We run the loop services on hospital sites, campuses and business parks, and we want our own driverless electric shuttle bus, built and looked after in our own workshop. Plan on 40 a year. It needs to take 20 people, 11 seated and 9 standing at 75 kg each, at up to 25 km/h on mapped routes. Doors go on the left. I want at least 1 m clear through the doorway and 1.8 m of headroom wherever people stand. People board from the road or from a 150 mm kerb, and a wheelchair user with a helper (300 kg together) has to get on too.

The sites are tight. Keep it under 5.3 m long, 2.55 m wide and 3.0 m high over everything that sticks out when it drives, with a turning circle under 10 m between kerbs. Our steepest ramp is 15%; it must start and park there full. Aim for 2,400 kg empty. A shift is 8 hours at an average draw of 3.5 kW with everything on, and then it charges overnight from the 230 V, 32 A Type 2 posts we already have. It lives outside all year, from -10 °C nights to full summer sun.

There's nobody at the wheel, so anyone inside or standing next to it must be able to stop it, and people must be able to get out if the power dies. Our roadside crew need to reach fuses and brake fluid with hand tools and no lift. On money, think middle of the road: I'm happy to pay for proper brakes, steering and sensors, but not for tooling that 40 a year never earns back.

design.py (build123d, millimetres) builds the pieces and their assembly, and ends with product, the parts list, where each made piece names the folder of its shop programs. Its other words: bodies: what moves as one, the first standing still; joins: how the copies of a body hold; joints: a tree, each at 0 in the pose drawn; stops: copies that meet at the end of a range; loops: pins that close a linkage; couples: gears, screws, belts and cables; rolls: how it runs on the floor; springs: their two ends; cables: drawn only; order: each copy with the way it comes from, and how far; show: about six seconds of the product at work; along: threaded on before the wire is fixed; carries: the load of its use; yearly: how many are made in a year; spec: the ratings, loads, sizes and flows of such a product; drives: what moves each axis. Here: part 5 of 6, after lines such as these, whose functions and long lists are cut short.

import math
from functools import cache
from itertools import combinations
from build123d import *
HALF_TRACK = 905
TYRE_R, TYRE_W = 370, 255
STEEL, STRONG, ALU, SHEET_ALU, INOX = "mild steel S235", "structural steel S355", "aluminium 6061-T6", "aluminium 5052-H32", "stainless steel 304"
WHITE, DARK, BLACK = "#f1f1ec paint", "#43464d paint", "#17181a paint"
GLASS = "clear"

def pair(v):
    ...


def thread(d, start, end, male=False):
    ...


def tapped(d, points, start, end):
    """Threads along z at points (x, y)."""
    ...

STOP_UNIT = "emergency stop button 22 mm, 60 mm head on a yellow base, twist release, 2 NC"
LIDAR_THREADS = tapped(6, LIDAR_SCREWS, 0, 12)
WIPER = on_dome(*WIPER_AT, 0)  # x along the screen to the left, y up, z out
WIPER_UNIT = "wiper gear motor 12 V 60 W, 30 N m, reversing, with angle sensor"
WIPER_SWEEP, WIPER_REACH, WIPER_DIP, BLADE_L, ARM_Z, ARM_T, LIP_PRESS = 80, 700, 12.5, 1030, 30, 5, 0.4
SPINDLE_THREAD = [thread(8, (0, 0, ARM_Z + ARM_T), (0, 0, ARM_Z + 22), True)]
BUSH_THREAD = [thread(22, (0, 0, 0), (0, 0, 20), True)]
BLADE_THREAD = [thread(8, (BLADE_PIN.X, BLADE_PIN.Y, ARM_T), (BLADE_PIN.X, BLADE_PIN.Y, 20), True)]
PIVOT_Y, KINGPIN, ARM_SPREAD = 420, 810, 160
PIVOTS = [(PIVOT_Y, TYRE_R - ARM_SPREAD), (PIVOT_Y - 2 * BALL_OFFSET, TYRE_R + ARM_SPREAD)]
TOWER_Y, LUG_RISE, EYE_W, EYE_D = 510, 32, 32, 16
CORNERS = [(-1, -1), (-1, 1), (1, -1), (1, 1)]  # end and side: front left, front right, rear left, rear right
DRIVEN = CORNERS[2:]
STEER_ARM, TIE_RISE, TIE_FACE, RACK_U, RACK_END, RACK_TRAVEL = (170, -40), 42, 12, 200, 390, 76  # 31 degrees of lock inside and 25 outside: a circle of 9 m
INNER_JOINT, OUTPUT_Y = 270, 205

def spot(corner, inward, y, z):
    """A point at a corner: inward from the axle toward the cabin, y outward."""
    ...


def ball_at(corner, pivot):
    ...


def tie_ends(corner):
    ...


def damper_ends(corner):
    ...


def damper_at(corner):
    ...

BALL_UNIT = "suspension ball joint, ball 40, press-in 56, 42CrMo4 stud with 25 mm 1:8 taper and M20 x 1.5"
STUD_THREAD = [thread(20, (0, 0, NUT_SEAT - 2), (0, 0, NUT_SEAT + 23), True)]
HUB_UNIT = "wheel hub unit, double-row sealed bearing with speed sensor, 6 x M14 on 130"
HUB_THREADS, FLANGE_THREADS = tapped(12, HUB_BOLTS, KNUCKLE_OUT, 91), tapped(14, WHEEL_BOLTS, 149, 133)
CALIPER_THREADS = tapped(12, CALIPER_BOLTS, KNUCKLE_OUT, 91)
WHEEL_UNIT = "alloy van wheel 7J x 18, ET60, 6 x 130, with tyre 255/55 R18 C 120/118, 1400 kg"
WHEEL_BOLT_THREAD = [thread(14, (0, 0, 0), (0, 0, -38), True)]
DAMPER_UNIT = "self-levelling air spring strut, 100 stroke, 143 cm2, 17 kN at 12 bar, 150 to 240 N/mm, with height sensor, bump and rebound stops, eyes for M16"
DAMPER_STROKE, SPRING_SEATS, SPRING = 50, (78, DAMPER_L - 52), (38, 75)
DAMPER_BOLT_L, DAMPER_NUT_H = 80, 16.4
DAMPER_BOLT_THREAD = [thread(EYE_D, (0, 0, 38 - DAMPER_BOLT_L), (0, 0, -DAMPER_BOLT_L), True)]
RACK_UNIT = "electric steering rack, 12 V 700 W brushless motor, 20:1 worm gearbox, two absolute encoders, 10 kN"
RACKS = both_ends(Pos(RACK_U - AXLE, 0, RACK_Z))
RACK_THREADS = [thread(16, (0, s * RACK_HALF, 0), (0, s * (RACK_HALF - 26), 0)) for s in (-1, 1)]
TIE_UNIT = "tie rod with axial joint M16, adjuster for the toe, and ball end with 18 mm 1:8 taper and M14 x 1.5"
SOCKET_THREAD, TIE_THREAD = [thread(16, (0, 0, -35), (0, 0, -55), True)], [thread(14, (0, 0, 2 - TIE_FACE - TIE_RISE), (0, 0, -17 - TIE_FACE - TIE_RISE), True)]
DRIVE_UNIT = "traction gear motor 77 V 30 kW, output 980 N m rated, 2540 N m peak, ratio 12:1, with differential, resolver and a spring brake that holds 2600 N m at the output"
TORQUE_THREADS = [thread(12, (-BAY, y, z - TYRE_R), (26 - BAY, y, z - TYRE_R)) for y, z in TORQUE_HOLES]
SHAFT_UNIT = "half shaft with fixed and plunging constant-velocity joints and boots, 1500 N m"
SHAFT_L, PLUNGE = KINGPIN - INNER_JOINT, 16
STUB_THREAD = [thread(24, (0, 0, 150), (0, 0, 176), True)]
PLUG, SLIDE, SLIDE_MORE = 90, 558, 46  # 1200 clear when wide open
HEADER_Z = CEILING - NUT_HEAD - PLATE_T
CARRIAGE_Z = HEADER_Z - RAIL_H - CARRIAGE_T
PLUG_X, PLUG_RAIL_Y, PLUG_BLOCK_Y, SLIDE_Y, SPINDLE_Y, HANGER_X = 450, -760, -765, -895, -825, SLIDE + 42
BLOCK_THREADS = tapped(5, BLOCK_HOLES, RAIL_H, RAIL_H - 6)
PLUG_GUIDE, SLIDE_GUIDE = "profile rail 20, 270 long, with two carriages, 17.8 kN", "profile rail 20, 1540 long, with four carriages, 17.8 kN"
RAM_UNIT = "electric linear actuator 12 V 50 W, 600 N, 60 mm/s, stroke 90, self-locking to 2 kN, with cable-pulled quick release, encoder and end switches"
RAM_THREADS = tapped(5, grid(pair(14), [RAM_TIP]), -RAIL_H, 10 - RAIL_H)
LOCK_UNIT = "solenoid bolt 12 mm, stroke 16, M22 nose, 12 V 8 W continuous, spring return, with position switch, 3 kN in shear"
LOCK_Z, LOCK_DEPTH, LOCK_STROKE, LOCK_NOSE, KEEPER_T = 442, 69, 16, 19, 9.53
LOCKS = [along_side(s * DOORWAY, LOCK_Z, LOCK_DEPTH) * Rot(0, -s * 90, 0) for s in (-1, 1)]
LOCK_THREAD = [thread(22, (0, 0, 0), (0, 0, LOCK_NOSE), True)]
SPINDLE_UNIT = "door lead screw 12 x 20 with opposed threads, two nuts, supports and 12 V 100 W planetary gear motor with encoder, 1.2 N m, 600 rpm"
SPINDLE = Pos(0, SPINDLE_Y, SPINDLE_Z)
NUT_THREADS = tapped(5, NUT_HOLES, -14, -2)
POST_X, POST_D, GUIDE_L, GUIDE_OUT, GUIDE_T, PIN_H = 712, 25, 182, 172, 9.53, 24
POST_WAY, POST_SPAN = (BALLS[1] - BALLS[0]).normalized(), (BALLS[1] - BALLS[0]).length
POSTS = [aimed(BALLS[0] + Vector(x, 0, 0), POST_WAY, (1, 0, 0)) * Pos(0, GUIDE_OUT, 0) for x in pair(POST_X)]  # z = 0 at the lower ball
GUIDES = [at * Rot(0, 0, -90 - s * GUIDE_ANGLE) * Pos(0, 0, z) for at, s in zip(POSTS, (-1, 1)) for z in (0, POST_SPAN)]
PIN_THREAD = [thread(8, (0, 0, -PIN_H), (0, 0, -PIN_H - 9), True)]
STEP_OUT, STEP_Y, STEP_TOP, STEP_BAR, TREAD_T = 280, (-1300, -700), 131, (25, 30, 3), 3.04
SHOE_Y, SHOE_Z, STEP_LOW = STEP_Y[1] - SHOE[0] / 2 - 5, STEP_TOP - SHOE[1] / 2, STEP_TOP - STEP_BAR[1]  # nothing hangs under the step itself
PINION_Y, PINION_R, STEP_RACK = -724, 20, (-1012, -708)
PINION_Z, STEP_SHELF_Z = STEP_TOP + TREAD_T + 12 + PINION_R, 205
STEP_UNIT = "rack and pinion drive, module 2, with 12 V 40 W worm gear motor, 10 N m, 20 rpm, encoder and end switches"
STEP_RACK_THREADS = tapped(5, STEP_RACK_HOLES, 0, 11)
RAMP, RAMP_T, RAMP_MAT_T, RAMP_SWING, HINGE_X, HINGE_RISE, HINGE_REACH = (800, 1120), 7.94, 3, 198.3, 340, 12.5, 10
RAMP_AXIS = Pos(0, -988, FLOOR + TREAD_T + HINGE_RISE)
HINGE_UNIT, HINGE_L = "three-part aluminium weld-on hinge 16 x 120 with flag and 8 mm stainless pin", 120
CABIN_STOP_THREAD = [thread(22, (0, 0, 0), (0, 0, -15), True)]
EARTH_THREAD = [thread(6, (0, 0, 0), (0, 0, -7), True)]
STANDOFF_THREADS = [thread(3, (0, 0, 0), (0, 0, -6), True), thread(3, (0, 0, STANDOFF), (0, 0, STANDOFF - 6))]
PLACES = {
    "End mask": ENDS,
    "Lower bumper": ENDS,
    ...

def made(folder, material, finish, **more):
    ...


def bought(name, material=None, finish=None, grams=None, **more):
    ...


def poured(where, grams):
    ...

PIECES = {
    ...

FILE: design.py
    "Nose ring": made("nose_ring", "PA12", "#c9ccd1 paint"),
    "Number plate": made("number_plate", "acrylic", "#dfe2dc plastic"),
    "Plate cap": bought("number plate fixing with cap, 14 mm", "PA6", "#8b8f94 plastic", 1),
    "Side camera": bought("dome camera 48 mm, IP69K, 12 V, Ethernet", "PC", "#17181a plastic", 70),
    "Clearance lamp": bought("LED end outline lamp 150 x 30, 12 V 1 W", "PC", "#b9b4a4 plastic", 50),
    "Side marker": bought("LED side marker and indicator repeater 62 x 36 with reflector, 12 V 2 W", "PC", "#c8500f plastic", 30),
    "Stop button base": bought(STOP_UNIT, "PA6", "#e8b90c plastic", 120, threads=[thread(22, (0, 0, 0), (0, 0, -20), True)]),
    "Stop button head": bought(STOP_UNIT, "PA6", "#c0202a plastic", 25),
    "Left fascia horn": made("left_fascia_horn", "PA12", "#4c5058 paint"),
    "Right fascia horn": made("right_fascia_horn", "PA12", "#4c5058 paint"),
    "Left lidar shield": made("left_lidar_shield", "PA12", "#17181a plastic"),
    "Right lidar shield": made("right_lidar_shield", "PA12", "#17181a plastic"),
    "Left lidar bracket": made("left_lidar_bracket", "PA12", "#17181a plastic"),
    "Right lidar bracket": made("right_lidar_bracket", "PA12", "#17181a plastic"),
    "Lead bung": bought("split cable bung for a 16 mm hole, cable 6", "rubber EPDM", "black rubber", 3),
    "Lidar": bought("16-layer lidar scanner 103 x 72, 9-36 V 8 W, Ethernet", "aluminium", "#24262e paint", 830, threads=LIDAR_THREADS),
    "Dome lidar": bought("hemispherical lidar 360 x 90 degrees, 32 layers, 0.1 to 30 m, 80 mm, flanged, 9-32 V 13 W, Ethernet", "aluminium", "#24262e paint", 600),
    "Roof pod": made("roof_pod", SHEET_ALU, "#26282d paint"),
    "Pod cheek": made("pod_cheek", SHEET_ALU, "#26282d paint"),
    "Pod lid": made("pod_lid", SHEET_ALU, "#26282d paint"),
    "Pod mast": made("pod_mast", ALU, "#26282d paint"),
    "Roof antenna": bought("GNSS antenna 165 mm with mast spigot, 5 V", "ASA", "#5d636d plastic", 450),
    "Large blanking plug": bought("blanking plug for a 24 mm hole", "PA6", "#f1f1ec plastic", 4),
    "Small blanking plug": bought("blanking plug for a 16 mm hole", "PA6", "#f1f1ec plastic", 2),
    "Wiper motor": bought(WIPER_UNIT, "zinc", BLACK, 1900, threads=BUSH_THREAD),
    "Wiper saddle": made("wiper_saddle", "PA12", "#17181a plastic"),
    "Wiper spindle": bought(WIPER_UNIT, "steel", BLACK, 80, threads=SPINDLE_THREAD),
    "Panel nut": bought("panel nut M22 x 1.5", "brass", BLACK, 25, threads=tapped(22, [(0, 0)], 0, 8)),
    "Wiper arm": bought("sprung bus wiper arm 700 mm, 18 N at the tip", "stainless steel", BLACK, 650),
    "Wiper blade": bought("bus wiper blade 1030 mm with square-necked M8 saddle stud", "rubber", "black rubber", 420, threads=BLADE_THREAD),
    "Main rail": made("main_rail", STRONG, BLACK),
    "Step bearer": made("step_bearer", STRONG, BLACK),
    "Door bearer": made("door_bearer", STRONG, BLACK),
    "End bearer": made("end_bearer", STRONG, BLACK),
    "Sill rail": made("sill_rail", STRONG, BLACK),
    "Edge rail": made("edge_rail", STRONG, BLACK),
    "Bumper beam": made("bumper_beam", STRONG, BLACK),
    "Bumper rib": made("bumper_rib", STEEL, BLACK),
    "Sill rib": made("sill_rib", STEEL, BLACK),
    "Bulkhead": made("bulkhead", STRONG, BLACK),
    "Torque lug": made("torque_lug", STRONG, BLACK),
    "Pivot gusset": made("pivot_gusset", STRONG, BLACK),
    "Tower beam": made("tower_beam", STRONG, BLACK),
    "Seat post": made("seat_post", STRONG, BLACK),
    "Seat link": made("seat_link", STRONG, BLACK),
    "Seat rail": made("seat_rail", STRONG, BLACK),
    "Seat wing": made("seat_wing", STRONG, BLACK),
    "Seat tie": made("seat_tie", STRONG, BLACK),
    "Shelf beam": made("shelf_beam", STRONG, BLACK),
    "Screen beam": made("screen_beam", STRONG, BLACK),
    "Shelf rail": made("shelf_rail", STRONG, BLACK),
    "Door hoop": made("door_hoop", STEEL, BLACK),
    "Waist hoop": made("waist_hoop", STEEL, BLACK),
    "Screen hoop": made("screen_hoop", STEEL, BLACK),
    "Centre stringer": made("centre_stringer", STEEL, BLACK),
    "Quarter stringer": made("quarter_stringer", STEEL, BLACK),
    "Pillar stringer": made("pillar_stringer", STEEL, BLACK),
    "Side brace": made("side_brace", STRONG, BLACK),
    "Back rail": made("back_rail", STRONG, BLACK),
    "Screen rail": made("screen_rail", STEEL, BLACK),
    "Screen stay": made("screen_stay", STEEL, BLACK),
    "Lamp bracket": made("lamp_bracket", STEEL, BLACK),
    "Lidar plate": made("lidar_plate", STEEL, BLACK),
    "Pole plate": made("pole_plate", STEEL, BLACK),
    "Hatch frame": made("hatch_frame", STEEL, BLACK),
    "Door beam": made("door_beam", STEEL, BLACK),
    "Ceiling beam": made("ceiling_beam", STEEL, BLACK),
    "Ceiling spine": made("ceiling_spine", STEEL, BLACK),
    "Ceiling batten": made("ceiling_batten", STEEL, BLACK),
    "End batten": made("end_batten", STEEL, BLACK),
    "Sign rail": made("sign_rail", STEEL, BLACK),
    "Wheel house wall": made("wheel_house_wall", STEEL, BLACK),
    "Bench bracket": made("bench_bracket", STEEL, BLACK),
    "Bench rail": made("bench_rail", STEEL, BLACK),
    "Handrail bracket": made("handrail_bracket", STRONG, BLACK),
    "Handrail": made("handrail", INOX, "stainless steel"),
    "Door hoop bed": poured("door hoop", 2150),
    "Waist hoop bed": poured("waist hoop", 1730),
    "Screen hoop bed": poured("screen hoop", 1250),
    "Centre stringer bed": poured("centre stringer", 450),
    "Quarter stringer bed": poured("quarter stringer", 270),
    "Edge rail bed": poured("edge rail", 95),
    "Left brace bed": poured("left brace", 760),
    "Right brace bed": poured("right brace", 760),
    "Lower screen bed": poured("lower screen rail", 610),
    "Upper screen bed": poured("upper screen rail", 730),
    "Sill rib bed": poured("sill rib", 13),
    "Bumper rib bed": poured("bumper rib", 52),
    "Wishbone": made("wishbone", STRONG, BLACK),
    "Wishbone tube": made("wishbone_tube", STRONG, BLACK),
    "Wishbone bush": bought("flanged composite bush 20 x 23 x 21.5, flange 30", "bronze", "bronze", 19),
    "Pivot pin": made("pivot_pin", "alloy steel 42CrMo4", "chrome"),
    "Pivot shim": bought("shim ring DIN 988, 20 x 28 x 2", "steel", "steel", 5),
    "Pivot washer": bought("large washer ISO 7093, 13 x 37 x 3", "steel", "zinc steel", 22),
    "Pivot bolt, thread lock": bought("ISO4017 M12x30"),
    "Ball joint housing": bought(BALL_UNIT, "steel", "zinc steel", 480),
    "Ball joint stud": bought(BALL_UNIT, "steel", "zinc steel", 450, threads=STUD_THREAD),
    "Ball joint nut": bought("all-metal prevailing torque lock nut M20 x 1.5, class 10", "steel", "zinc steel", 70, threads=tapped(20, [(0, 0)], 0, 20)),
    "Left knuckle": made("left_knuckle", "ductile iron", BLACK),
    "Right knuckle": made("right_knuckle", "ductile iron", BLACK),
    "Hub bearing": bought(HUB_UNIT, "steel", "steel", 2600, threads=HUB_THREADS),
    "Hub flange": bought(HUB_UNIT, "steel", "steel", 3000, threads=FLANGE_THREADS),
    "Brake disc": bought("vented brake disc 300 x 24", "cast iron", "cast iron", 8200),
    "Brake caliper": bought("floating hydraulic brake caliper with pads, 54 mm piston and 12 V electric parking lock of 15 kN", "cast iron", "#5a5d61 paint", 5400, threads=CALIPER_THREADS),
    "Knuckle bolt, thread lock": bought("ISO4017 M12x40"),
    "Wheel": bought(WHEEL_UNIT, "aluminium", "#c4c6ca paint", 12500),
    "Tyre": bought(WHEEL_UNIT, "rubber", "black rubber", 17500),
    "Centre cap": bought(WHEEL_UNIT, "ABS", "#aebdd0 paint", 40),
    "Wheel bolt": bought("wheel bolt M14 x 1.5 x 38, class 10.9", "steel", "blackened steel", 90, threads=WHEEL_BOLT_THREAD),
    "Damper lug": made("damper_lug", STRONG, BLACK),
    "Damper body": bought(DAMPER_UNIT, "steel", BLACK, 2400),
    "Damper rod": bought(DAMPER_UNIT, "steel", "chrome", 1100),
    "Road spring": bought(DAMPER_UNIT, "rubber", "black rubber", 1900),
    "Damper bolt": bought("hexagon bolt with plain shank M16 x 80, class 10.9, zinc flake", "steel", "zinc steel", 155, threads=DAMPER_BOLT_THREAD),
    "Damper lock nut": bought("all-metal prevailing torque lock nut M16, class 10", "steel", "zinc steel", 36, threads=tapped(EYE_D, [(0, 0)], 0, DAMPER_NUT_H)),
    "Steering housing": bought(RACK_UNIT, "aluminium", "aluminium", 11500),
    "Steering rack": bought(RACK_UNIT, "steel", "steel", 3500, threads=RACK_THREADS),
    "Tie rod socket, thread lock": bought(TIE_UNIT, "steel", "zinc steel", 250, threads=SOCKET_THREAD),
    "Tie rod": bought(TIE_UNIT, "steel", BLACK, 900),
    "Tie rod stud": bought(TIE_UNIT, "steel", "zinc steel", 200, threads=TIE_THREAD),
    "Tie rod nut": bought("all-metal prevailing torque lock nut M14 x 1.5, class 10", "steel", "zinc steel", 24, threads=tapped(14, [(0, 0)], 0, 14)),
    "Drive unit": bought(DRIVE_UNIT, "aluminium", "aluminium", 88000, threads=TORQUE_THREADS),
    "Drive output": bought(DRIVE_UNIT, "steel", "steel", 1200),
    "Inner joint": bought(SHAFT_UNIT, "steel", BLACK, 1700),
    "Plunge ring": bought(SHAFT_UNIT, "steel", "steel", 300),
    "Joint cage": bought(SHAFT_UNIT, "steel", "steel", 200),
    "Half shaft": bought(SHAFT_UNIT, "steel", BLACK, 2600),
    "Joint boot": bought(SHAFT_UNIT, "rubber", "black rubber", 120),
    "Outer joint": bought(SHAFT_UNIT, "steel", BLACK, 2000, threads=STUB_THREAD),
    "Hub nut": bought("axle lock nut M24 x 1.5", "steel", "zinc steel", 90, threads=tapped(24, [(0, 0)], 0, 20)),
    "Mount bolt": bought("ISO4017 M12x40"),
    "Torque bolt, thread lock": bought("ISO4017 M12x30"),
    "Lock nut": bought("ISO7040 M12"),
    "Leaf stile": made("leaf_stile", "aluminium 6063-T6", DARK),
    "Leaf rail": made("leaf_rail", "aluminium 6063-T6", DARK),
    "Leaf seal": bought("hollow EPDM sensitive edge 21.5 x 31, with contact strip, radio transmitter and cell", "rubber EPDM", "#34363b rubber", 620),
    "Jamb seal": bought("hollow EPDM wedge door profile 21.5 x 31", "rubber EPDM", "#34363b rubber", 470),
    "Sill seal": bought("hollow EPDM wedge door bottom profile 28 x 16", "rubber EPDM", "#34363b rubber", 150),
    "Head seal": bought("hollow EPDM wedge door head profile 26 x 26", "rubber EPDM", "#34363b rubber", 330),
    "Leaf surround": made("leaf_surround", "ASA", DARK),
    "Leaf glass": bought("toughened glass 5 mm, curved, 596 x 1575", "glass", GLASS, 11700),
    "Leaf glass bed": poured("door glass", 430),
    "Leaf kick panel": made("leaf_kick_panel", "ASA", "#4b5868 paint"),
    "Leaf pull": bought("flush door pull 96 x 52", "PA6", "#1d2027 plastic", 45),
    "Leaf lock": bought("square-key lock escutcheon 44 mm", "zinc", "chrome", 60),
    "Door button": bought("radio door push button 100 mm for glass, with its own cell", "PC", "#35d0a0 plastic", 90),
    "Door header": made("door_header", STEEL, BLACK),
    "Door cover": made("door_cover", SHEET_ALU, "#dcdcd6 paint"),
    "Door carriage": made("door_carriage", ALU, "anodised aluminium"),
    "Plug rail": bought(PLUG_GUIDE, "bearing steel", "ground steel", 600),
    "Plug block": bought(PLUG_GUIDE, "bearing steel", "ground steel", 300, threads=BLOCK_THREADS),
    "Slide rail": bought(SLIDE_GUIDE, "bearing steel", "ground steel", 3400),
    "Slide block": bought(SLIDE_GUIDE, "bearing steel", "ground steel", 300, threads=BLOCK_THREADS),
    "Plug actuator": bought(RAM_UNIT, "aluminium", BLACK, 900),
    "Plug ram": bought(RAM_UNIT, "steel", "steel", 200, threads=RAM_THREADS),
    "Door release": bought("emergency pull knob 22 mm with Bowden cable", "PA6", "#c0202a plastic", 180, threads=[thread(22, (0, 0, 0), (0, 0, -15), True)]),
    "Outside release": bought("flat emergency ring pull 22 mm with Bowden cable", "PA6", "#c0202a plastic", 220, threads=CABIN_STOP_THREAD),
    "Door lock": bought(LOCK_UNIT, "steel", "zinc steel", 380, threads=LOCK_THREAD),
    "Door bolt": bought(LOCK_UNIT, "steel", "steel", 90),
    "Lock bracket": made("lock_bracket", STEEL, BLACK),
    "Lock keeper": made("lock_keeper", ALU, DARK),
    "Door motor": bought(SPINDLE_UNIT, "steel", BLACK, 1500),
    "Door screw bearing": bought(SPINDLE_UNIT, "aluminium", BLACK, 120),
    "Door screw": bought(SPINDLE_UNIT, "steel", "blackened steel", 1200),
    "Door nut": bought(SPINDLE_UNIT, "bronze", "bronze", 300, threads=NUT_THREADS),
    "Leaf hanger": made("leaf_hanger", ALU, DARK),
    "Hanger bar": made("hanger_bar", ALU, DARK),
    "Leaf track": made("leaf_track", "aluminium 6063-T6", DARK),
    "Track stop": made("track_stop", ALU, DARK),
    "Guide post": made("guide_post", INOX, "stainless steel"),
    "Guide arm": made("guide_arm", INOX, "stainless steel"),
    "Guide roller": bought("crowned track roller 21.6 on a stud M8", "steel", "zinc steel", 55, threads=PIN_THREAD),
    "Post bearing": bought("two-bolt flange plain bearing, blind, bore 25", "PA6", "#17181a plastic", 35),
    "Post bracket": made("post_bracket", STEEL, BLACK),
    "Step cheek": made("step_cheek", STEEL, BLACK),
    "Step shelf": made("step_shelf", STEEL, BLACK),
    "Step track": made("step_track", "acetal (POM)", "black plastic"),
    "Step side": made("step_side", STRONG, BLACK),
    "Step nose": made("step_nose", STRONG, BLACK),
    "Step rung": made("step_rung", STRONG, BLACK),
    "Step shoe": made("step_shoe", STRONG, BLACK),
    "Step tread": made("step_tread", SHEET_ALU, "#cfc8bb paint"),
    "Step mat": bought("anti-slip switch mat 530 x 255 x 3, switches at 15 kg", "rubber", "#cfc8bb rubber", 520),
    "Step motor": bought(STEP_UNIT, "steel", BLACK, 1700),
    "Step pinion": bought(STEP_UNIT, "steel", "steel", 230),
    "Step rack": bought(STEP_UNIT, "steel", "steel", 550, threads=STEP_RACK_THREADS),
    "Floor centre": made("floor_centre", "plywood", "#5b5e63 paint"),
    "Floor end": made("floor_end", "plywood", "#5b5e63 paint"),
    "Floor hatch": made("floor_hatch", "plywood", "#5b5e63 paint"),
    "Threshold": made("threshold", SHEET_ALU, "#cfc8bb paint"),
    "Ramp": made("ramp", ALU, "#5b5e63 paint"),
    "Ramp mat": bought("ribbed anti-slip mat 3 mm, 780 x 1090", "rubber", "black rubber", 3000),
    "Hinge foot": bought(HINGE_UNIT, "aluminium", "aluminium", 85),
    "Hinge leaf": bought(HINGE_UNIT, "aluminium", "aluminium", 40),
    "Toe board": made("toe_board", SHEET_ALU, DARK),
    "Seat deck": made("seat_deck", SHEET_ALU, DARK),
    "Deck wing": made("deck_wing", SHEET_ALU, DARK),
    "Bench deck": made("bench_deck", SHEET_ALU, DARK),
    "Back wall": made("back_wall", SHEET_ALU, DARK),
    "Seat shell": made("seat_shell", "ABS", "#c9cbcd plastic"),
    "Seat cushion": made("seat_cushion", "foam", "#27344f plastic"),
    "Back cushion": made("back_cushion", "foam", "#27344f plastic"),
    "Arch liner": made("arch_liner", "ABS", "#17181a plastic"),
    "Ceiling liner": made("ceiling_liner", "ABS", "#dcdcd6 plastic"),
    "Ceiling end": made("ceiling_end", "ABS", "#dcdcd6 plastic"),
    "Front pillar lining": made("front_pillar_lining", "ABS", "#dcdcd6 plastic"),
    "Rear pillar lining": made("rear_pillar_lining", "ABS", "#dcdcd6 plastic"),
    "Lining cheek": made("lining_cheek", "ABS", "#dcdcd6 plastic"),
    "Ceiling lamp": bought("LED cabin lamp 440 x 60, 12 V 12 W", "PC", "#f6f6ee plastic", 250),
    "Grab pole": made("grab_pole", INOX, "stainless steel"),
    "Pole flange": made("pole_flange", INOX, "stainless steel"),
    "Destination sign": bought("LED destination sign 1500 x 205, 12 V 40 W", "aluminium", BLACK, 7500),
    "Cabin screen": bought("passenger information screen 22 inch, 12 V 30 W", "aluminium", "#1f4f94 paint", 4500),
    "Cabin stop button": bought("emergency stop button 22 mm, 40 mm head, twist release, 2 NC", "PA6", "#c0202a plastic", 60, threads=CABIN_STOP_THREAD),
    "Battery tray": made("battery_tray", SHEET_ALU, "aluminium"),
    "Battery end": made("battery_end", SHEET_ALU, "aluminium"),
    "Battery lid": made("battery_lid", SHEET_ALU, "aluminium"),
    "Lid grommet": bought("rubber grommet for a 20 mm hole, 20 x 15, 1.5 mm panel", "rubber", "black rubber", 1.9, flexible=True),
    "Heating mat": bought("aluminium-faced heating mat 350 x 566 x 1.5, 38 V 100 W", "aluminium", "aluminium", 590),
    "Battery module": bought("LiFePO4 battery module 38.4 V 108 Ah, IP67, with 250 A fuse, contactor, and cell monitor with thermistors and heating switch on CAN", "aluminium", "#2f5fa8 plastic", 34000),
    "Belly plate": made("belly_plate", STEEL, BLACK),
    "Front equipment plate": made("front_equipment_plate", STEEL, BLACK),
    "Rear equipment plate": made("rear_equipment_plate", STEEL, BLACK),
    "Front shelf": made("front_shelf", SHEET_ALU, DARK),
    "Rear shelf": made("rear_shelf", SHEET_ALU, DARK),
    "Shelf wing": made("shelf_wing", SHEET_ALU, DARK),
    "Loom grommet": bought("rubber edge grommet for a 150 x 80 slot, 5 mm panel", "rubber", "black rubber", 18, flexible=True),
    "Electronics hood": made("electronics_hood", SHEET_ALU, DARK),
    "Exhaust duct": bought("spiral duct 200 x 700 with flange", "zinc steel", "zinc steel", 1900),
    "Junction box": bought("power distribution unit 77 V: 500 A main fuse, branch fuses of 100, 40 and 40 A, two contactors, precharge, service disconnect, insulation monitor and pack manager", "aluminium", "aluminium", 11500),
    "Charger": bought("on-board charger 6.6 kW, 77 V 86 A out, isolated, able to feed heaters with the cells cut off, with fan, pilot and plug lock driver, input and output fuses, CAN, IP67", "aluminium", "aluminium", 9500),
    "Earth stud": bought("earth bolt M6 with toothed washer and ring terminal", "steel", "zinc steel", 9, threads=EARTH_THREAD),
    "Converter": bought("DC/DC converter 77 V to 12 V, 2 kW, with fuse block, IP67", "aluminium", "aluminium", 4200),
    "Backup battery": bought("AGM battery 12 V 70 Ah in its carrier, with 200 A terminal fuse", "PP", "#17181a plastic", 21000),
    "Sounder": bought("horn and pedestrian warning sounder 12 V 40 W, CAN, IP67", "PA6", "#17181a plastic", 600),
    "Air supply": bought("air suspension supply 12 V 300 W, 16 bar: compressor, dryer, reservoir, four corner valves and level controller, CAN", "aluminium", BLACK, 6500),
    "Brake pressure unit": bought("electro-hydraulic brake pressure unit, two circuits with anti-lock valves, drivers for four parking locks, 12 V 400 W; brakes fully when its stop line drops", "aluminium", "aluminium", 6500),
    "Inverter": bought("traction inverter 77 V, 450 A rated, 900 A peak, with fan and torque-off input, IP67", "aluminium", "aluminium", 9000),
    "Climate unit": bought("heat pump unit 77 V 2.5 kW with fans, thermostat and thermal fuse, outside air through its base", "steel", "#26282d paint", 46000),
    "Driving computer": bought("driving computer 12 V 150 W with Ethernet switch, inertial unit, satellite receiver and modem", "aluminium", BLACK, 5200),
    "Master controller": bought("vehicle controller 12 V 10 W with Ethernet and three CAN buses", "aluminium", "aluminium", 1100),
    "Body controller": bought("door, step, wiper and lamp driver 12 V: four 15 A bridges behind a 40 A cut-off relay, flasher, radio receiver, CAN", "aluminium", "aluminium", 900),
    "First aid box": bought("first aid box in its holder", "PP", "#1d7a45 plastic", 1200),
    "Extinguisher": bought("fire extinguisher 2 kg in its bracket", "steel", "#c0202a paint", 3800),
    "Interlock board": made("interlock_board", "FR4", "#1c6b3a plastic"),
    "Board standoff": bought("hexagon standoff M3 x 10, male and female", "brass", "nickel", 2, threads=STANDOFF_THREADS),
    "Board screw": bought("ISO4762 M3x6"),
    "Plug rail screw, thread lock": bought("ISO4762 M5x16"),
    "Rail screw, thread lock": bought("ISO4762 M5x16"),
    "Carriage screw, thread lock": bought("ISO4762 M5x18"),
    "Hanger screw, thread lock": bought("ISO4762 M5x18"),
    "Door nut screw, thread lock": bought("ISO4762 M5x20"),
    "Actuator screw, thread lock": bought("ISO4762 M5x12"),
    "Step rack screw, thread lock": bought("ISO4762 M5x12"),
    "Unit screw, thread lock": bought("ISO4762 M6x12"),
    "Hood screw, thread lock": bought("ISO4762 M6x12"),
    "Cover screw, thread lock": bought("ISO4762 M6x12"),
    "Post screw, thread lock": bought("ISO4762 M6x12"),
    "Step motor screw, thread lock": bought("ISO4762 M6x12"),
    "Shelf screw, thread lock": bought("ISO4762 M6x16"),
    "Seat screw, lock patch": bought("ISO4762 M6x20"),
    "Sign screw, thread lock": bought("ISO4762 M6x20"),
    "Pole screw, thread lock": bought("ISO4762 M6x20"),
    "Lidar screw, thread lock": bought("ISO4762 M6x20"),
    "Hatch screw, lock patch": bought("ISO4762 M6x20"),
    "Bracket sleeve": bought("flanged compression limiter sleeve 6.5 x 9 x 36", "steel", "zinc steel", 9),
    "Bracket screw, thread lock": bought("ISO4762 M6x45"),
    "Dome screw": bought("TAPPING 4.2x13"),
    "Lamp sleeve": bought("flanged compression limiter sleeve 6.5 x 9 x 23", "steel", "blackened steel", 6),
    "Lamp screw, lock patch": bought("ISO4762 M6x30"),
    "Clinch nut": bought("CLINCH M6"),
    "Seat washer": bought("large washer ISO 7093, 6.4 x 18 x 1.6", "steel", "zinc steel", 3),
    "Lidar washer": bought("large washer ISO 7093, 6.4 x 18 x 1.6", "steel", "zinc steel", 3),
    "Hatch washer": bought("large washer ISO 7093, 6.4 x 18 x 1.6", "steel", "zinc steel", 3),
    "Floor screw, thread lock": bought("ISO4762 M6x35"),
    "Pack screw, thread lock": bought("ISO4762 M8x25"),
    "Step screw": bought("ISO4762 M8x25"),
    "Header screw, thread lock": bought("ISO4762 M8x30"),
    "Belly screw, thread lock": bought("ISO4762 M8x30"),
    "Large rivet nut": bought("blind rivet nut M8, flat head, sheet 3-5.5, steel", "zinc steel", "zinc steel", 7.3, threads=tapped(8, [(0, 0)], -11, -19)),
    "Small rivet nut": bought("blind rivet nut M6, flat head, sheet 0.5-3, steel", "zinc steel", "zinc steel", 4.3, threads=tapped(6, [(0, 0)], -7.5, -14)),
    "Wiper nut": bought("ISO7040 M8"),
}


def copies(*names):
    return [f"{name}-{k + 1}" for name in names for k in range(len(PLACES[name]))]


def share(k, of, *names):
    """The k-th of so many equal shares of each kind's copies."""
    return [c for name in names for n in [len(PLACES[name]) // of] for c in copies(name)[k * n:(k + 1) * n]]


def place(copy):
    name, number = copy.rsplit("-", 1)
    return PLACES[name][int(number) - 1]


def xyz(v):
    return [round(c, 4) + 0.0 for c in Vector(v)]


def way(at, local):
    return xyz((at * Pos(local)).position - at.position)


X, Y, Z, BACK, LEFT, BELOW = (1, 0, 0), (0, 1, 0), (0, 0, 1), (-1, 0, 0), (0, -1, 0), (0, 0, -1)
LABELS = ["front left", "front right", "rear left", "rear right"]
DAMPER_NUTS, MOUNT_NUTS = copies("Damper lock nut"), copies("Lock nut")
ARM_KINDS = ("Wishbone", "Wishbone tube", "Wishbone bush", "Ball joint housing")
LEAF_KINDS = ("Leaf stile", "Leaf rail", "Leaf track", "Track stop", "Lock keeper", "Leaf hanger", "Hanger bar", "Leaf seal", "Jamb seal", "Sill seal", "Leaf surround", "Leaf glass bed", "Leaf glass", "Leaf kick panel", "Leaf pull")
KNUCKLE_COPIES = ["Left knuckle-1", "Right knuckle-1", "Right knuckle-2", "Left knuckle-2"]

# ---------------------------------------------------------------- what moves as one
BODIES = {"frame": copies("Main rail")}
for k, label in enumerate(LABELS):
    BODIES |= {
        f"{label} lower arm": share(2 * k, 8, *ARM_KINDS),
        f"{label} upper arm": [*share(2 * k + 1, 8, *ARM_KINDS), *share(2 * k, 8, "Damper lug", "Damper bolt"), DAMPER_NUTS[2 * k]],
        f"{label} knuckle": [KNUCKLE_COPIES[k], *share(k, 4, "Ball joint stud", "Ball joint nut", "Hub bearing", "Brake caliper", "Knuckle bolt, thread lock", "Tie rod stud", "Tie rod nut")],
        f"{label} wheel": share(k, 4, "Hub flange", "Brake disc", "Wheel", "Tyre", "Centre cap", "Wheel bolt"),
        f"{label} tie rod": share(k, 4, "Tie rod"),
        f"{label} damper": share(k, 4, "Damper body", "Road spring"),
        f"{label} damper rod": share(k, 4, "Damper rod"),
    }
for k, label in enumerate(LABELS[2:]):
    BODIES[f"{label} wheel"] += share(k, 2, "Outer joint", "Hub nut")
    BODIES |= {
        f"{label} output": share(k, 2, "Drive output", "Inner joint"),
        f"{label} plunge ring": share(k, 2, "Plunge ring"),
        f"{label} inner cage": share(2 * k + 1, 4, "Joint cage"),
        f"{label} half shaft": share(k, 2, "Half shaft", "Joint boot"),
        f"{label} outer cage": share(2 * k, 4, "Joint cage"),
    }
for k, end in enumerate(("front", "rear")):
    BODIES |= {
        f"{end} rack": share(k, 2, "Steering rack", "Tie rod socket, thread lock"),
        f"{end} leaf": share(k, 2, *LEAF_KINDS, "Slide block", "Door nut", "Hanger screw, thread lock", "Door nut screw, thread lock"),
        f"{end} guide": share(k, 2, "Guide post", "Guide arm", "Guide roller"),
        f"{end} bolt": share(k, 2, "Door bolt"),
    }
BODIES["front leaf"] += copies("Leaf lock", "Door button")
BODIES |= {
    "door carriage": copies("Door carriage", "Plug block", "Plug ram", "Slide rail", "Door motor", "Door screw bearing", "Carriage screw, thread lock", "Rail screw, thread lock"),
    "door screw": copies("Door screw"),
    "step": copies("Step side", "Step nose", "Step rung", "Step shoe", "Step tread", "Step mat", "Step rack", "Step rack screw, thread lock"),
    "step pinion": copies("Step pinion"),
    "ramp": copies("Ramp", "Ramp mat", "Hinge leaf"),
    "wiper": copies("Wiper spindle", "Wiper arm", "Wiper blade", "Wiper nut"),
}

# ---------------------------------------------------------------- joins
WELDED = {  # MIG; TIG in aluminium and stainless steel. Pairs of kinds, and which of their copies
    ("Roof pod", "Pod cheek"): [(1, 1), (1, 2)],
    ("Pod lid", "Pod cheek"): [(1, 1), (1, 2)],
    ("Pod lid", "Pod mast"): [(1, 1)],
    ("Main rail", "Step bearer"): [(1, 1), (1, 2), (2, 1), (2, 2)],
    ("Main rail", "Door bearer"): [(1, 1), (1, 2), (2, 1), (2, 2)],
    ("Main rail", "End bearer"): [(1, 1), (1, 2), (2, 1), (2, 2)],
    ("Main rail", "Bumper beam"): [(1, 1), (1, 2), (2, 1), (2, 2)],
    ("Main rail", "Bulkhead"): [(1, 1), (1, 2), (1, 3), (1, 4), (2, 1), (2, 2), (2, 3), (2, 4)],
    ("Main rail", "Pivot gusset"): [(1, 1), (1, 3), (2, 2), (2, 4)],
    ("Main rail", "Seat post"): [(1, 1), (1, 4), (2, 2), (2, 3)],
    ("Main rail", "Front equipment plate"): [(1, 1), (2, 1)],
    ("Main rail", "Rear equipment plate"): [(1, 1), (2, 1)],
    ("Step bearer", "Sill rail"): [(1, 1), (1, 2), (2, 1), (2, 2)],
    ("Step bearer", "Step cheek"): [(1, 2), (2, 1)],
    ("Door bearer", "Sill rail"): [(1, 1), (1, 2), (2, 1), (2, 2)],
    ("End bearer", "Edge rail"): [(1, 1), (1, 2), (2, 3), (2, 4)],
    ("Sill rail", "Sill rib"): [(1, 9), (1, 10), (2, 3), (2, 4)],
    ("Sill rail", "Door hoop"): [(1, 2), (1, 3), (2, 1), (2, 4)],
    ("Edge rail", "Sill rib"): [(1, 11), (1, 12), (2, 1), (2, 2), (3, 5), (3, 6), (4, 7), (4, 8)],
    ("Edge rail", "Door hoop"): [(1, 2), (2, 1), (3, 4), (4, 3)],
    ("Bumper beam", "Bumper rib"): [(1, 1), (1, 2), (2, 3), (2, 4)],
    ("Bulkhead", "Pivot gusset"): [(1, 1), (1, 2), (2, 1), (2, 2), (3, 3), (3, 4), (4, 3), (4, 4)],
    ("Bulkhead", "Tower beam"): [(1, 1), (1, 2), (2, 1), (2, 2), (3, 3), (3, 4), (4, 3), (4, 4)],
    ("Bulkhead", "Seat link"): [(1, 1), (1, 2), (3, 3), (3, 4)],
    ("Bulkhead", "Shelf beam"): [(1, 1), (3, 2)],
    ("Tower beam", "Shelf rail"): [(1, 1), (2, 2), (3, 3), (4, 4)],
    ("Tower beam", "Damper lug"): [(1, 3), (1, 4), (2, 7), (2, 8), (3, 15), (3, 16), (4, 11), (4, 12)],
    ("Seat post", "Seat link"): [(1, 1), (2, 2), (3, 3), (4, 4)],
    ("Seat link", "Seat rail"): [(1, 1), (2, 1), (3, 2), (4, 2)],
    ("Seat link", "Seat wing"): [(1, 1), (2, 2), (3, 3), (4, 4)],
    ("Seat link", "Seat tie"): [(1, 1), (2, 1), (3, 2), (4, 2)],
    ("Shelf beam", "Shelf rail"): [(1, 1), (1, 2), (2, 3), (2, 4)],
    ("Shelf beam", "Waist hoop"): [(1, 1), (1, 2), (2, 3), (2, 4)],
    ("Shelf beam", "Wheel house wall"): [(1, 1), (1, 2), (1, 3), (1, 4), (2, 5), (2, 6), (2, 7), (2, 8)],
    ("Screen beam", "Shelf rail"): [(1, 1), (1, 2), (2, 3), (2, 4)],
    ("Screen beam", "Screen hoop"): [(1, 1), (1, 2), (2, 3), (2, 4)],
    ("Screen beam", "Wheel house wall"): [(1, 1), (1, 2), (1, 3), (1, 4), (2, 5), (2, 6), (2, 7), (2, 8)],
    ("Door hoop", "Door hoop"): [(1, 2), (3, 4)],
    ("Door hoop", "Centre stringer"): [(1, 2), (1, 3), (1, 4), (1, 7), (1, 8), (2, 1), (2, 5), (2, 6), (3, 1), (3, 5), (3, 6), (4, 2), (4, 3), (4, 4), (4, 7), (4, 8)],
    ("Door hoop", "Quarter stringer"): [(1, 2), (1, 5), (1, 6), (2, 1), (2, 3), (2, 4), (3, 8), (3, 11), (3, 12), (4, 7), (4, 9), (4, 10)],
    ("Door hoop", "Door beam"): [(1, 1), (2, 1), (3, 2), (4, 2)],
    ("Door hoop", "Bench bracket"): [(1, 1), (4, 2)],
    ("Door hoop", "Handrail bracket"): [(1, 2), (2, 3), (2, 4), (3, 5), (3, 6), (4, 1)],
    ("Door hoop", "Post bracket"): [(2, 1), (2, 2), (3, 3), (3, 4)],
    ("Waist hoop", "Waist hoop"): [(1, 2), (3, 4)],
    ("Waist hoop", "Quarter stringer"): [(1, 2), (1, 5), (1, 6), (2, 1), (2, 3), (2, 4), (3, 8), (3, 11), (3, 12), (4, 7), (4, 9), (4, 10)],
    ("Waist hoop", "Pillar stringer"): [(1, 2), (2, 1), (3, 4), (4, 3)],
    ("Waist hoop", "Ceiling beam"): [(1, 1), (2, 1), (3, 2), (4, 2)],
    ("Screen hoop", "Screen hoop"): [(1, 2), (3, 4)],
    ("Screen hoop", "Pillar stringer"): [(1, 2), (2, 1), (3, 4), (4, 3)],
    ("Screen hoop", "Sign rail"): [(1, 1), (2, 1), (3, 2), (4, 2)],
    ("Door beam", "Ceiling spine"): [(1, 1), (2, 2)],
    ("Door beam", "Ceiling batten"): [(1, 1), (1, 2), (1, 3), (2, 1), (2, 2), (2, 3)],
    ("Door beam", "End batten"): [(1, 1), (1, 2), (2, 3), (2, 4)],
    ("Ceiling beam", "Ceiling spine"): [(1, 1), (2, 2)],
    ("Ceiling beam", "End batten"): [(1, 1), (1, 2), (2, 3), (2, 4)],
    ("Bench bracket", "Bench rail"): [(1, 1), (1, 2), (2, 1), (2, 2)],
    ("Handrail bracket", "Handrail"): [(3, 1), (4, 1), (5, 2), (6, 2)],
    ("Wishbone", "Wishbone tube"): [(1, 1), (2, 2), (3, 3), (4, 4), (5, 5), (6, 6), (7, 7), (8, 8)],
    ("Wishbone", "Damper lug"): [(2, 1), (2, 2), (4, 5), (4, 6), (6, 9), (6, 10), (8, 13), (8, 14)],
    ("Leaf stile", "Leaf rail"): [(1, 1), (1, 2), (1, 3), (2, 1), (2, 2), (2, 3), (3, 4), (3, 5), (3, 6), (4, 4), (4, 5), (4, 6)],
    ("Leaf stile", "Leaf hanger"): [(2, 1), (3, 2)],
    ("Leaf stile", "Hanger bar"): [(2, 1), (3, 2)],
    ("Leaf stile", "Leaf track"): [(1, 1), (1, 2), (2, 1), (2, 2), (3, 3), (3, 4), (4, 3), (4, 4)],
    ("Leaf rail", "Hanger bar"): [(3, 1), (6, 2)],
    ("Leaf hanger", "Hanger bar"): [(1, 1), (2, 2)],
    ("Step cheek", "Step shelf"): [(1, 1), (2, 1)],
    ("Step side", "Step nose"): [(1, 1), (2, 1)],
    ("Step side", "Step rung"): [(1, 1), (1, 2), (1, 3), (2, 1), (2, 2), (2, 3)],
    ("Step side", "Step shoe"): [(1, 1), (2, 2)],
    ("Guide post", "Guide arm"): [(1, 1), (1, 2), (2, 3), (2, 4)],
    ("Grab pole", "Pole flange"): [(1, 1), (1, 2), (2, 3), (2, 4)],
    ("Battery tray", "Battery end"): [(1, 1), (1, 2), (2, 3), (2, 4), (3, 5), (3, 6), (4, 7), (4, 8)],
    ("Bulkhead", "Torque lug"): [(3, 1)],
    ("Edge rail", "Side brace"): [(1, 1), (2, 2), (3, 3), (4, 4)],
    ("Waist hoop", "Side brace"): [(1, 2), (2, 1), (3, 4), (4, 3)],
    ("Side brace", "Back rail"): [(1, 1), (2, 1), (3, 2), (4, 2)],
    ("Screen rail", "Screen stay"): [(2, 1), (2, 2), (4, 3), (4, 4)],
    ("Screen rail", "Lamp bracket"): [(1, 1), (1, 2), (3, 3), (3, 4)],
    ("Sign rail", "Screen stay"): [(1, 1), (1, 2), (2, 3), (2, 4)],
    ("Screen beam", "Lamp bracket"): [(1, 1), (1, 2), (2, 3), (2, 4)],
    ("Screen hoop", "Lidar plate"): [(1, 2), (2, 1), (3, 4), (4, 3)],
    ("Door bearer", "Pole plate"): [(1, 1), (2, 2)],
    ("End bearer", "Pole plate"): [(1, 1), (2, 2)],
    ("Step bearer", "Hatch frame"): [(1, 1), (2, 1)],
    ("Door hoop", "Lock bracket"): [(2, 1), (3, 2)],
    ("Leaf stile", "Lock keeper"): [(1, 1), (4, 2)],
    ("Leaf track", "Track stop"): [(1, 1), (2, 2), (3, 3), (4, 4)],
    ("Threshold", "Hinge foot"): [(1, 1), (1, 2)],
    ("Ramp", "Hinge leaf"): [(1, 1), (1, 2)],
    ("End bearer", "Seat post"): [(1, 1), (1, 2), (2, 3), (2, 4)],
    ("Tower beam", "Shelf beam"): [(1, 1), (2, 1), (3, 2), (4, 2)],
}
GLUED = {  # elastic polyurethane, as on bus bodies: skins and glass lie on thick beds of it, and skin meets skin in a solvent weld; small lamps, plugs and door fittings are bedded in it, and their clips are left out
    ("Door hoop bed", "Door hoop"): [(1, 1), (1, 2), (2, 3), (2, 4)],
    ("Waist hoop bed", "Waist hoop"): [(1, 1), (1, 2), (2, 3), (2, 4)],
    ("Screen hoop bed", "Screen hoop"): [(1, 1), (1, 2), (2, 3), (2, 4)],
    ("Centre stringer bed", "Centre stringer"): [(1, 1), (2, 2), (3, 3), (4, 5), (5, 6), (6, 7), (7, 8)],
    ("Quarter stringer bed", "Quarter stringer"): [(1, 1), (2, 2), (3, 3), (4, 4), (5, 5), (6, 6), (7, 7), (8, 8), (9, 9), (10, 10), (11, 11), (12, 12)],
    ("Edge rail bed", "Edge rail"): [(1, 1), (2, 4), (3, 3), (4, 2)],
    ("Left brace bed", "Side brace"): [(1, 1), (2, 3)],
    ("Right brace bed", "Side brace"): [(1, 2), (2, 4)],
    ("Lower screen bed", "Screen rail"): [(1, 1), (2, 3)],
    ("Upper screen bed", "Screen rail"): [(1, 2), (2, 4)],
    ("Sill rib bed", "Sill rib"): [(1, 1), (2, 2), (3, 3), (4, 4), (5, 5), (6, 6), (7, 7), (8, 8), (9, 9), (10, 10), (11, 11), (12, 12)],
    ("Bumper rib bed", "Bumper rib"): [(1, 1), (2, 2), (3, 3), (4, 4)],
    ("Roof", "Door hoop bed"): [(1, 1), (1, 2)],
    ("Roof", "Waist hoop bed"): [(1, 1), (1, 2)],
    ("Roof", "Centre stringer bed"): [(1, 4), (1, 5), (1, 6), (1, 7)],
    ("Roof", "Quarter stringer bed"): [(1, 3), (1, 4), (1, 5), (1, 6), (1, 9), (1, 10), (1, 11), (1, 12)],
    ("Roof cap", "Screen hoop bed"): [(1, 1), (2, 2)],
    ("End mask", "Lower screen bed"): [(1, 1), (2, 2)],
    ("End mask", "Upper screen bed"): [(1, 1), (2, 2)],
    ("End mask", "Bumper rib bed"): [(1, 1), (1, 2), (2, 3), (2, 4)],
    ("Lower bumper", "Bumper rib bed"): [(1, 1), (1, 2), (2, 3), (2, 4)],
    ("Left pillar panel", "Waist hoop bed"): [(1, 1), (2, 2)],
    ("Left pillar panel", "Screen hoop bed"): [(1, 1), (2, 2)],
    ("Left pillar panel", "Edge rail bed"): [(1, 1), (2, 3)],
    ("Left pillar panel", "Left brace bed"): [(1, 1), (2, 2)],
    ("Right pillar panel", "Waist hoop bed"): [(1, 1), (2, 2)],
    ("Right pillar panel", "Screen hoop bed"): [(1, 1), (2, 2)],
    ("Right pillar panel", "Edge rail bed"): [(1, 4), (2, 2)],
    ("Right pillar panel", "Right brace bed"): [(1, 1), (2, 2)],
    ("Left window surround", "Door hoop bed"): [(1, 1), (2, 2)],
    ("Left window surround", "Waist hoop bed"): [(1, 1), (2, 2)],
    ("Left window surround", "Quarter stringer bed"): [(1, 1), (2, 7)],
    ("Left window surround", "Edge rail bed"): [(1, 1), (2, 3)],
    ("Left window surround", "Left brace bed"): [(1, 1), (2, 2)],
    ("Right window surround", "Door hoop bed"): [(1, 1), (2, 2)],
    ("Right window surround", "Waist hoop bed"): [(1, 1), (2, 2)],
    ("Right window surround", "Quarter stringer bed"): [(1, 2), (2, 8)],
    ("Right window surround", "Edge rail bed"): [(1, 4), (2, 2)],
    ("Right window surround", "Right brace bed"): [(1, 1), (2, 2)],
    ("Centre panel", "Centre stringer bed"): [(1, 2), (1, 3)],
    ("Door header panel", "Centre stringer bed"): [(1, 1)],
    ("Sill panel", "Sill rib bed"): [(1, 9), (1, 10), (2, 3), (2, 4)],
    ("Sill cover", "Sill rib bed"): [(1, 11), (1, 12), (2, 7), (2, 8), (3, 5), (3, 6), (4, 1), (4, 2)],
    ("Windscreen bed", "Screen surround"): [(1, 1), (2, 2)],
    ("Windscreen", "Windscreen bed"): [(1, 1), (2, 2)],
    ("Left quarter bed", "Left window surround"): [(1, 1), (2, 2)],
    ("Left quarter glass", "Left quarter bed"): [(1, 1), (2, 2)],
    ("Right quarter bed", "Right window surround"): [(1, 1), (2, 2)],
    ("Right quarter glass", "Right quarter bed"): [(1, 1), (2, 2)],
    ("Centre glass bed", "Centre panel"): [(1, 1)],
    ("Centre glass", "Centre glass bed"): [(1, 1)],
    ("Leaf glass bed", "Leaf surround"): [(1, 1), (2, 2)],
    ("Leaf glass", "Leaf glass bed"): [(1, 1), (2, 2)],
    ("Roof cap", "Roof"): [(1, 1), (2, 1)],
    ("End mask", "Left pillar panel"): [(1, 1), (2, 2)],
    ("End mask", "Right pillar panel"): [(1, 1), (2, 2)],
    ("End mask", "Roof cap"): [(1, 1), (2, 2)],
    ("Left pillar panel", "Roof cap"): [(1, 1), (2, 2)],
    ("Right pillar panel", "Roof cap"): [(1, 1), (2, 2)],
    ("Large blanking plug", "End mask"): [(1, 2)],
    ("Small blanking plug", "End mask"): [(1, 2)],
    ("Left fascia horn", "End mask"): [(1, 1), (2, 2)],
    ("Right fascia horn", "End mask"): [(1, 1), (2, 2)],
    ("Screen surround", "End mask"): [(1, 1), (2, 2)],
    ("Left lamp cup", "Fascia"): [(1, 1), (2, 2)],
    ("Right lamp cup", "Fascia"): [(1, 1), (2, 2)],
    ("Wiper saddle", "End mask"): [(1, 1)],
    ("Sill seal", "Leaf rail"): [(1, 1), (2, 4)],
    ("Head seal", "Centre stringer"): [(1, 1)],
    ("Shelf wing", "Shelf beam"): [(1, 1), (2, 1), (3, 2), (4, 2)],
    ("Shelf wing", "Screen beam"): [(1, 1), (2, 1), (3, 2), (4, 2)],
    ("Bumper oval", "End mask"): [(1, 1), (2, 1), (3, 2), (4, 2)],
    ("Fog lamp", "Bumper oval"): [(1, 1), (2, 2)],
    ("Sensor bezel", "End mask"): [(1, 1), (2, 1), (3, 2), (4, 2)],
    ("Nose ring", "Fascia"): [(1, 1), (2, 2)],
    ("Number plate", "End mask"): [(1, 1), (2, 2)],
    ("Clearance lamp", "End mask"): [(1, 1), (2, 1), (3, 2), (4, 2)],
    ("Side marker", "Left pillar panel"): [(1, 1), (3, 2)],
    ("Side marker", "Right pillar panel"): [(2, 1), (4, 2)],
    ("Stop button base", "Left pillar panel"): [(1, 1), (2, 2)],
    ("Left lidar shield", "Left pillar panel"): [(1, 1), (2, 2)],
    ("Left lidar shield", "End mask"): [(1, 1), (2, 2)],
    ("Right lidar shield", "Right pillar panel"): [(1, 1), (2, 2)],
    ("Right lidar shield", "End mask"): [(1, 1), (2, 2)],
    ("Pod cheek", "End mask"): [(1, 1), (2, 1)],
    ("Pod cheek", "Roof cap"): [(1, 1), (2, 1)],
    ("Roof antenna", "Pod mast"): [(1, 1)],
    ("Leaf surround", "Leaf stile"): [(1, 1), (1, 2), (2, 3), (2, 4)],
    ("Leaf kick panel", "Leaf stile"): [(1, 1), (1, 2), (2, 3), (2, 4)],
    ("Leaf pull", "Leaf kick panel"): [(1, 1), (2, 2)],
    ("Leaf lock", "Leaf kick panel"): [(1, 1)],
    ("Door button", "Leaf glass"): [(1, 1)],
    ("Step tread", "Step side"): [(1, 1), (1, 2)],
    ("Step tread", "Step rung"): [(1, 1), (1, 2), (1, 3)],
    ("Floor centre", "Step bearer"): [(1, 1), (1, 2)],
    ("Floor end", "Step bearer"): [(1, 1), (2, 2)],
    ("Floor end", "Door bearer"): [(1, 1), (2, 2)],
    ("Floor end", "End bearer"): [(1, 1), (2, 2)],
    ("Threshold", "Floor centre"): [(1, 1)],
    ("Threshold", "Floor end"): [(1, 1), (1, 2)],
    ("Toe board", "Seat post"): [(1, 1), (1, 2), (2, 3), (2, 4)],
    ("Seat deck", "Seat rail"): [(1, 1), (2, 2)],
    ("Seat deck", "Seat link"): [(1, 1), (1, 2), (2, 3), (2, 4)],
    ("Seat deck", "Seat wing"): [(1, 1), (1, 2), (2, 3), (2, 4)],
    ("Bench deck", "Bench rail"): [(1, 1), (1, 2)],
    ("Back wall", "Seat deck"): [(1, 1), (2, 2)],
    ("Back wall", "Front shelf"): [(1, 1)],
    ("Back wall", "Rear shelf"): [(2, 1)],

    ("Front shelf", "Shelf beam"): [(1, 1)],
    ("Front shelf", "Screen beam"): [(1, 1)],
    ("Rear shelf", "Shelf beam"): [(1, 2)],
    ("Rear shelf", "Screen beam"): [(1, 2)],
    ("Seat cushion", "Seat shell"): [(1, 1), (2, 2), (3, 3), (4, 4), (5, 5), (6, 6), (7, 7), (8, 8), (9, 9), (10, 10), (11, 11)],
    ("Back cushion", "Seat shell"): [(1, 1), (2, 2), (3, 3), (4, 4), (5, 5), (6, 6), (7, 7), (8, 8), (9, 9), (10, 10), (11, 11)],
    ("Arch liner", "Wheel house wall"): [(1, 1), (1, 2), (2, 3), (2, 4), (3, 5), (3, 6), (4, 7), (4, 8)],
    ("Ceiling liner", "Door beam"): [(1, 1), (1, 2)],
    ("Ceiling liner", "Ceiling batten"): [(1, 1), (1, 2), (1, 3)],
    ("Ceiling liner", "End batten"): [(1, 1), (1, 2), (1, 3), (1, 4)],
    ("Ceiling end", "Ceiling beam"): [(1, 1), (2, 2)],
    ("Ceiling end", "Ceiling spine"): [(1, 1), (2, 2)],
    ("Ceiling end", "End batten"): [(1, 1), (1, 2), (2, 3), (2, 4)],
    ("Ceiling lamp", "Ceiling liner"): [(1, 1), (2, 1)],
    ("Heating mat", "Battery tray"): [(1, 1), (2, 1), (3, 2), (4, 2), (5, 3), (6, 3), (7, 4), (8, 4)],
    ("Battery module", "Heating mat"): [(1, 1), (2, 2), (3, 3), (4, 4), (5, 5), (6, 6), (7, 7), (8, 8)],
    ("Sill flap", "Sill panel"): [(1, 1)],
    ("Drip rail", "Door header panel"): [(1, 1)],
    ("Grille baffle", "Fascia"): [(1, 1), (2, 1), (3, 2), (4, 2)],
    ("Reversing lamp", "Bumper oval"): [(1, 3), (2, 4)],
    ("Rear reflector", "End mask"): [(1, 2), (2, 2)],
    ("Ultrasonic sensor", "End mask"): [(1, 1), (2, 1), (3, 2), (4, 2)],
    ("Plate cap", "Number plate"): [(1, 1), (2, 1), (3, 2), (4, 2)],
    ("Side camera", "Left quarter glass"): [(1, 1), (2, 2)],
    ("Large blanking plug", "Left window surround"): [(2, 2)],
    ("Leaf seal", "Leaf stile"): [(1, 2), (2, 3)],
    ("Jamb seal", "Leaf stile"): [(1, 1), (2, 4)],
    ("Leaf surround", "Leaf rail"): [(1, 2), (1, 3), (2, 5), (2, 6)],
    ("Leaf kick panel", "Leaf rail"): [(1, 1), (1, 2), (2, 4), (2, 5)],
    ("Step mat", "Step tread"): [(1, 1)],
    ("Ramp mat", "Ramp"): [(1, 1)],
    ("Floor centre", "Sill rail"): [(1, 1), (1, 2)],
    ("Floor centre", "Hatch frame"): [(1, 1)],
    ("Floor end", "Sill rail"): [(1, 1), (1, 2), (2, 1), (2, 2)],
    ("Floor end", "Pole plate"): [(1, 1), (2, 2)],
    ("Deck wing", "Seat wing"): [(1, 1), (2, 2), (3, 3), (4, 4)],
    ("Deck wing", "Back wall"): [(1, 1), (2, 1), (3, 2), (4, 2)],
    ("Exhaust duct", "Front shelf"): [(1, 1)],
    ("Lining cheek", "Shelf wing"): [(1, 1), (2, 1), (3, 4), (4, 4), (5, 3), (6, 3), (7, 2), (8, 2)],
    ("Front pillar lining", "Lining cheek"): [(1, 7), (1, 8), (2, 1), (2, 2)],
    ("Front pillar lining", "Front shelf"): [(1, 1), (2, 1)],
    ("Rear pillar lining", "Lining cheek"): [(1, 5), (1, 6), (2, 3), (2, 4)],
    ("Rear pillar lining", "Rear shelf"): [(1, 1), (2, 1)],
}
PRESSED = {
    ("Wishbone bush", "Wishbone tube"): [(k + 1, k // 2 + 1) for k in range(16)],
    ("Ball joint housing", "Wishbone"): [(k + 1, k + 1) for k in range(8)],
    ("Lead bung", "Left pillar panel"): [(1, 1), (3, 2)],
    ("Lead bung", "Right pillar panel"): [(2, 1), (4, 2)],
    ("Lead bung", "Lidar plate"): [(5, 1), (6, 2), (7, 3), (8, 4)],
    ("Ball joint stud", "Left knuckle"): [(1, 1), (2, 1), (7, 2), (8, 2)],
    ("Ball joint stud", "Right knuckle"): [(3, 1), (4, 1), (5, 2), (6, 2)],
    ("Tie rod stud", "Left knuckle"): [(1, 1), (4, 2)],
    ("Tie rod stud", "Right knuckle"): [(2, 1), (3, 2)],
    ("Clinch nut", "Seat deck"): [(1, 1), (2, 1), (3, 1), (4, 1), (5, 1), (6, 1), (7, 1), (8, 1), (9, 2), (10, 2), (11, 2), (12, 2), (13, 2), (14, 2), (15, 2), (16, 2)],
    ("Clinch nut", "Bench deck"): [(17, 1), (18, 1), (19, 1), (20, 1), (21, 1), (22, 1)],
    ("Clinch nut", "Front shelf"): [(23, 1), (24, 1), (25, 1), (26, 1), (27, 1), (28, 1), (29, 1), (30, 1), (31, 1), (32, 1), (33, 1), (34, 1)],
    ("Clinch nut", "Rear shelf"): [(35, 1), (36, 1), (37, 1), (38, 1), (39, 1), (40, 1), (41, 1), (42, 1), (43, 1), (44, 1), (45, 1), (46, 1), (47, 1), (48, 1), (49, 1), (50, 1), (51, 1), (52, 1), (53, 1), (54, 1)],
}
CRIMPED = {
    ("Large rivet nut", "End bearer"): [(1, 1), (2, 1), (3, 1), (7, 1), (8, 1), (9, 1), (16, 2), (17, 2), (18, 2), (22, 2), (23, 2), (24, 2)],
    ("Large rivet nut", "Step bearer"): [(4, 1), (5, 1), (6, 1), (10, 1), (11, 1), (12, 1), (13, 2), (14, 2), (15, 2), (19, 2), (20, 2), (21, 2)],
    ("Large rivet nut", "Door beam"): [(25, 1), (26, 1), (27, 2), (28, 2)],
    ("Large rivet nut", "Main rail"): [(29, 1), (30, 2), (31, 1), (32, 2)],
    ("Small rivet nut", "Sign rail"): [(1, 1), (2, 1), (3, 2), (4, 2), (5, 2), (6, 2)],
    ("Small rivet nut", "Ceiling spine"): [(7, 1), (8, 1), (9, 2), (10, 2)],
}
JOINS = [[f"{a}-{i}", f"{b}-{k}", how] for how, table in (("weld", WELDED), ("glue", GLUED), ("press", PRESSED), ("crimp", CRIMPED)) for (a, b), pairs in table.items() for i, k in pairs]
# ---------------------------------------------------------------- joints
ARM_SWING = (-10, 9.5)  # 72 of rebound and 68 of bump at the wheel, to the strut's stops


def joint(name, kind, on, moves, at, axis, span=None, **more):
    return {"name": name, "type": kind, "on": on, "moves": moves, "at": xyz(at), "axis": xyz(axis), **({"range": list(span)} if span else {}), **more}


def loop(first, second, at, axis, **more):
    return {"between": [first, second], "at": xyz(at), "axis": xyz(axis), **more}


JOINTS, LOOPS, STOPS, SPRINGS = [], [], [], []
for k, end in enumerate(("front", "rear")):
    JOINTS.append(joint(f"{end} steering", "slide", "frame", f"{end} rack", RACKS[k].position, Y, pair(RACK_TRAVEL)))
    STOPS += [{"joint": f"{end} steering", "at": -c[1] * RACK_TRAVEL, "between": [socket, f"Steering housing-{k + 1}"]} for c, socket in zip(CORNERS[2 * k:], share(k, 2, "Tie rod socket, thread lock"))]
for k, (c, n) in enumerate(zip(CORNERS, LABELS)):
    (inner, outer), (low, high), strut = tie_ends(c), damper_ends(c), damper_at(c)
    JOINTS += [
        joint(f"{n} suspension", "hinge", "frame", f"{n} lower arm", spot(c, 0, *PIVOTS[0]), (c[1], 0, 0), ARM_SWING),
        joint(f"{n} upper pivot", "hinge", "frame", f"{n} upper arm", spot(c, 0, *PIVOTS[1]), (c[1], 0, 0)),
        joint(f"{n} kingpin", "ball", f"{n} lower arm", f"{n} knuckle", ball_at(c, PIVOTS[0]), Z),
        joint(f"{n} tie joint", "ball", f"{n.split()[0]} rack", f"{n} tie rod", inner, (outer - inner).normalized()),
        joint(f"{n} wheel", "hinge", f"{n} knuckle", f"{n} wheel", spot(c, 0, HALF_TRACK, TYRE_R), LEFT),
        joint(f"{n} damper eye", "hinge", f"{n} upper arm", f"{n} damper", low, X),
        joint(f"{n} damper stroke", "slide", f"{n} damper", f"{n} damper rod", high, (low - high).normalized(), pair(DAMPER_STROKE)),
    ]
    LOOPS += [
        loop(f"{n} upper arm", f"{n} knuckle", ball_at(c, PIVOTS[1]), Z, type="ball"),
        loop(f"{n} tie rod", f"{n} knuckle", outer, Z, type="ball"),
        loop(f"{n} damper rod", "frame", high, X),
    ]
    SPRINGS.append({"copy": f"Road spring-{k + 1}", "from": [f"{n} damper", xyz((strut * Pos(0, 0, SPRING_SEATS[0])).position)], "to": [f"{n} damper rod", xyz((strut * Pos(0, 0, SPRING_SEATS[1])).position)]})
for c, n in zip(DRIVEN, LABELS[2:]):  # the balls of each constant-velocity joint are drawn as a spherical seat
    inner, outer = spot(c, 0, INNER_JOINT, TYRE_R), spot(c, 0, KINGPIN, TYRE_R)
    JOINTS += [
        joint(f"{n} drive", "hinge", "frame", f"{n} output", inner, LEFT),
        joint(f"{n} plunge", "slide", f"{n} output", f"{n} plunge ring", inner, (0, c[1], 0), pair(PLUNGE)),
        joint(f"{n} inner cage", "hinge", f"{n} plunge ring", f"{n} inner cage", inner, X),
        joint(f"{n} inner star", "hinge", f"{n} inner cage", f"{n} half shaft", inner, Z),
        joint(f"{n} outer star", "hinge", f"{n} half shaft", f"{n} outer cage", outer, Z),
    ]
    LOOPS.append(loop(f"{n} outer cage", f"{n} wheel", outer, X))
JOINTS += [
    joint("door plug", "slide", "frame", "door carriage", (0, PLUG_BLOCK_Y, HEADER_Z - 15), Y, (0, PLUG), after={"door slide": SLIDE}),
    joint("door slide", "slide", "door carriage", "front leaf", (-HANGER_X, SLIDE_Y, CARRIAGE_Z - 15), X, (-SLIDE_MORE, SLIDE)),
    joint("door screw", "hinge", "door carriage", "door screw", SPINDLE.position, X),
    joint("rear leaf slide", "slide", "door carriage", "rear leaf", (HANGER_X, SLIDE_Y, CARRIAGE_Z - 15), BACK, (-SLIDE_MORE, SLIDE)),
    *[joint(f"{end} guide", "turn-slide", "frame", f"{end} guide", at.position, POST_WAY) for end, at in zip(("front", "rear"), POSTS)],
    *[joint(f"{end} lock", "slide", "frame", f"{end} bolt", at.position, way(at, Z), (0, LOCK_STROKE)) for end, at in zip(("front", "rear"), LOCKS)],
    joint("ramp", "hinge", "frame", "ramp", RAMP_AXIS.position, X, (0, RAMP_SWING), holds_by="hand"),
    joint("step", "slide", "frame", "step", (0, SHOE_Y, SHOE_Z), Y, (0, STEP_OUT)),
    joint("step pinion", "hinge", "frame", "step pinion", (0, PINION_Y, PINION_Z), X),
    joint("wiper", "hinge", "frame", "wiper", WIPER.position, way(WIPER, Z), (0, WIPER_SWEEP)),
]
LOOPS += [loop(f"{end} leaf", f"{end} guide", (at * Pos(GUIDE_L, 0, 0)).position, POST_WAY, type="slot", along=list(X)) for end, at in zip(("front", "rear"), GUIDES[::2])]
STOPS += [
    *[{"joint": "door plug", "at": at, "between": ["Plug ram-1", "Plug actuator-1"]} for at in (0, PLUG)],
    {"joint": "door slide", "at": SLIDE, "between": ["Door nut-1", "Door screw-1"]},
    {"joint": "door slide", "at": -SLIDE_MORE, "between": ["Door nut-1", "Door screw bearing-1"]},
    *[{"joint": f"{end} lock", "at": at, "between": [f"Door bolt-{k + 1}", f"Door lock-{k + 1}"]} for k, end in enumerate(("front", "rear")) for at in (0, LOCK_STROKE)],
    {"joint": "ramp", "at": 0, "between": ["Ramp-1", "Threshold-1"]},
    *[{"joint": "step", "at": at, "between": ["Step shoe-1", "Step track-1"]} for at in (0, STEP_OUT)],
]
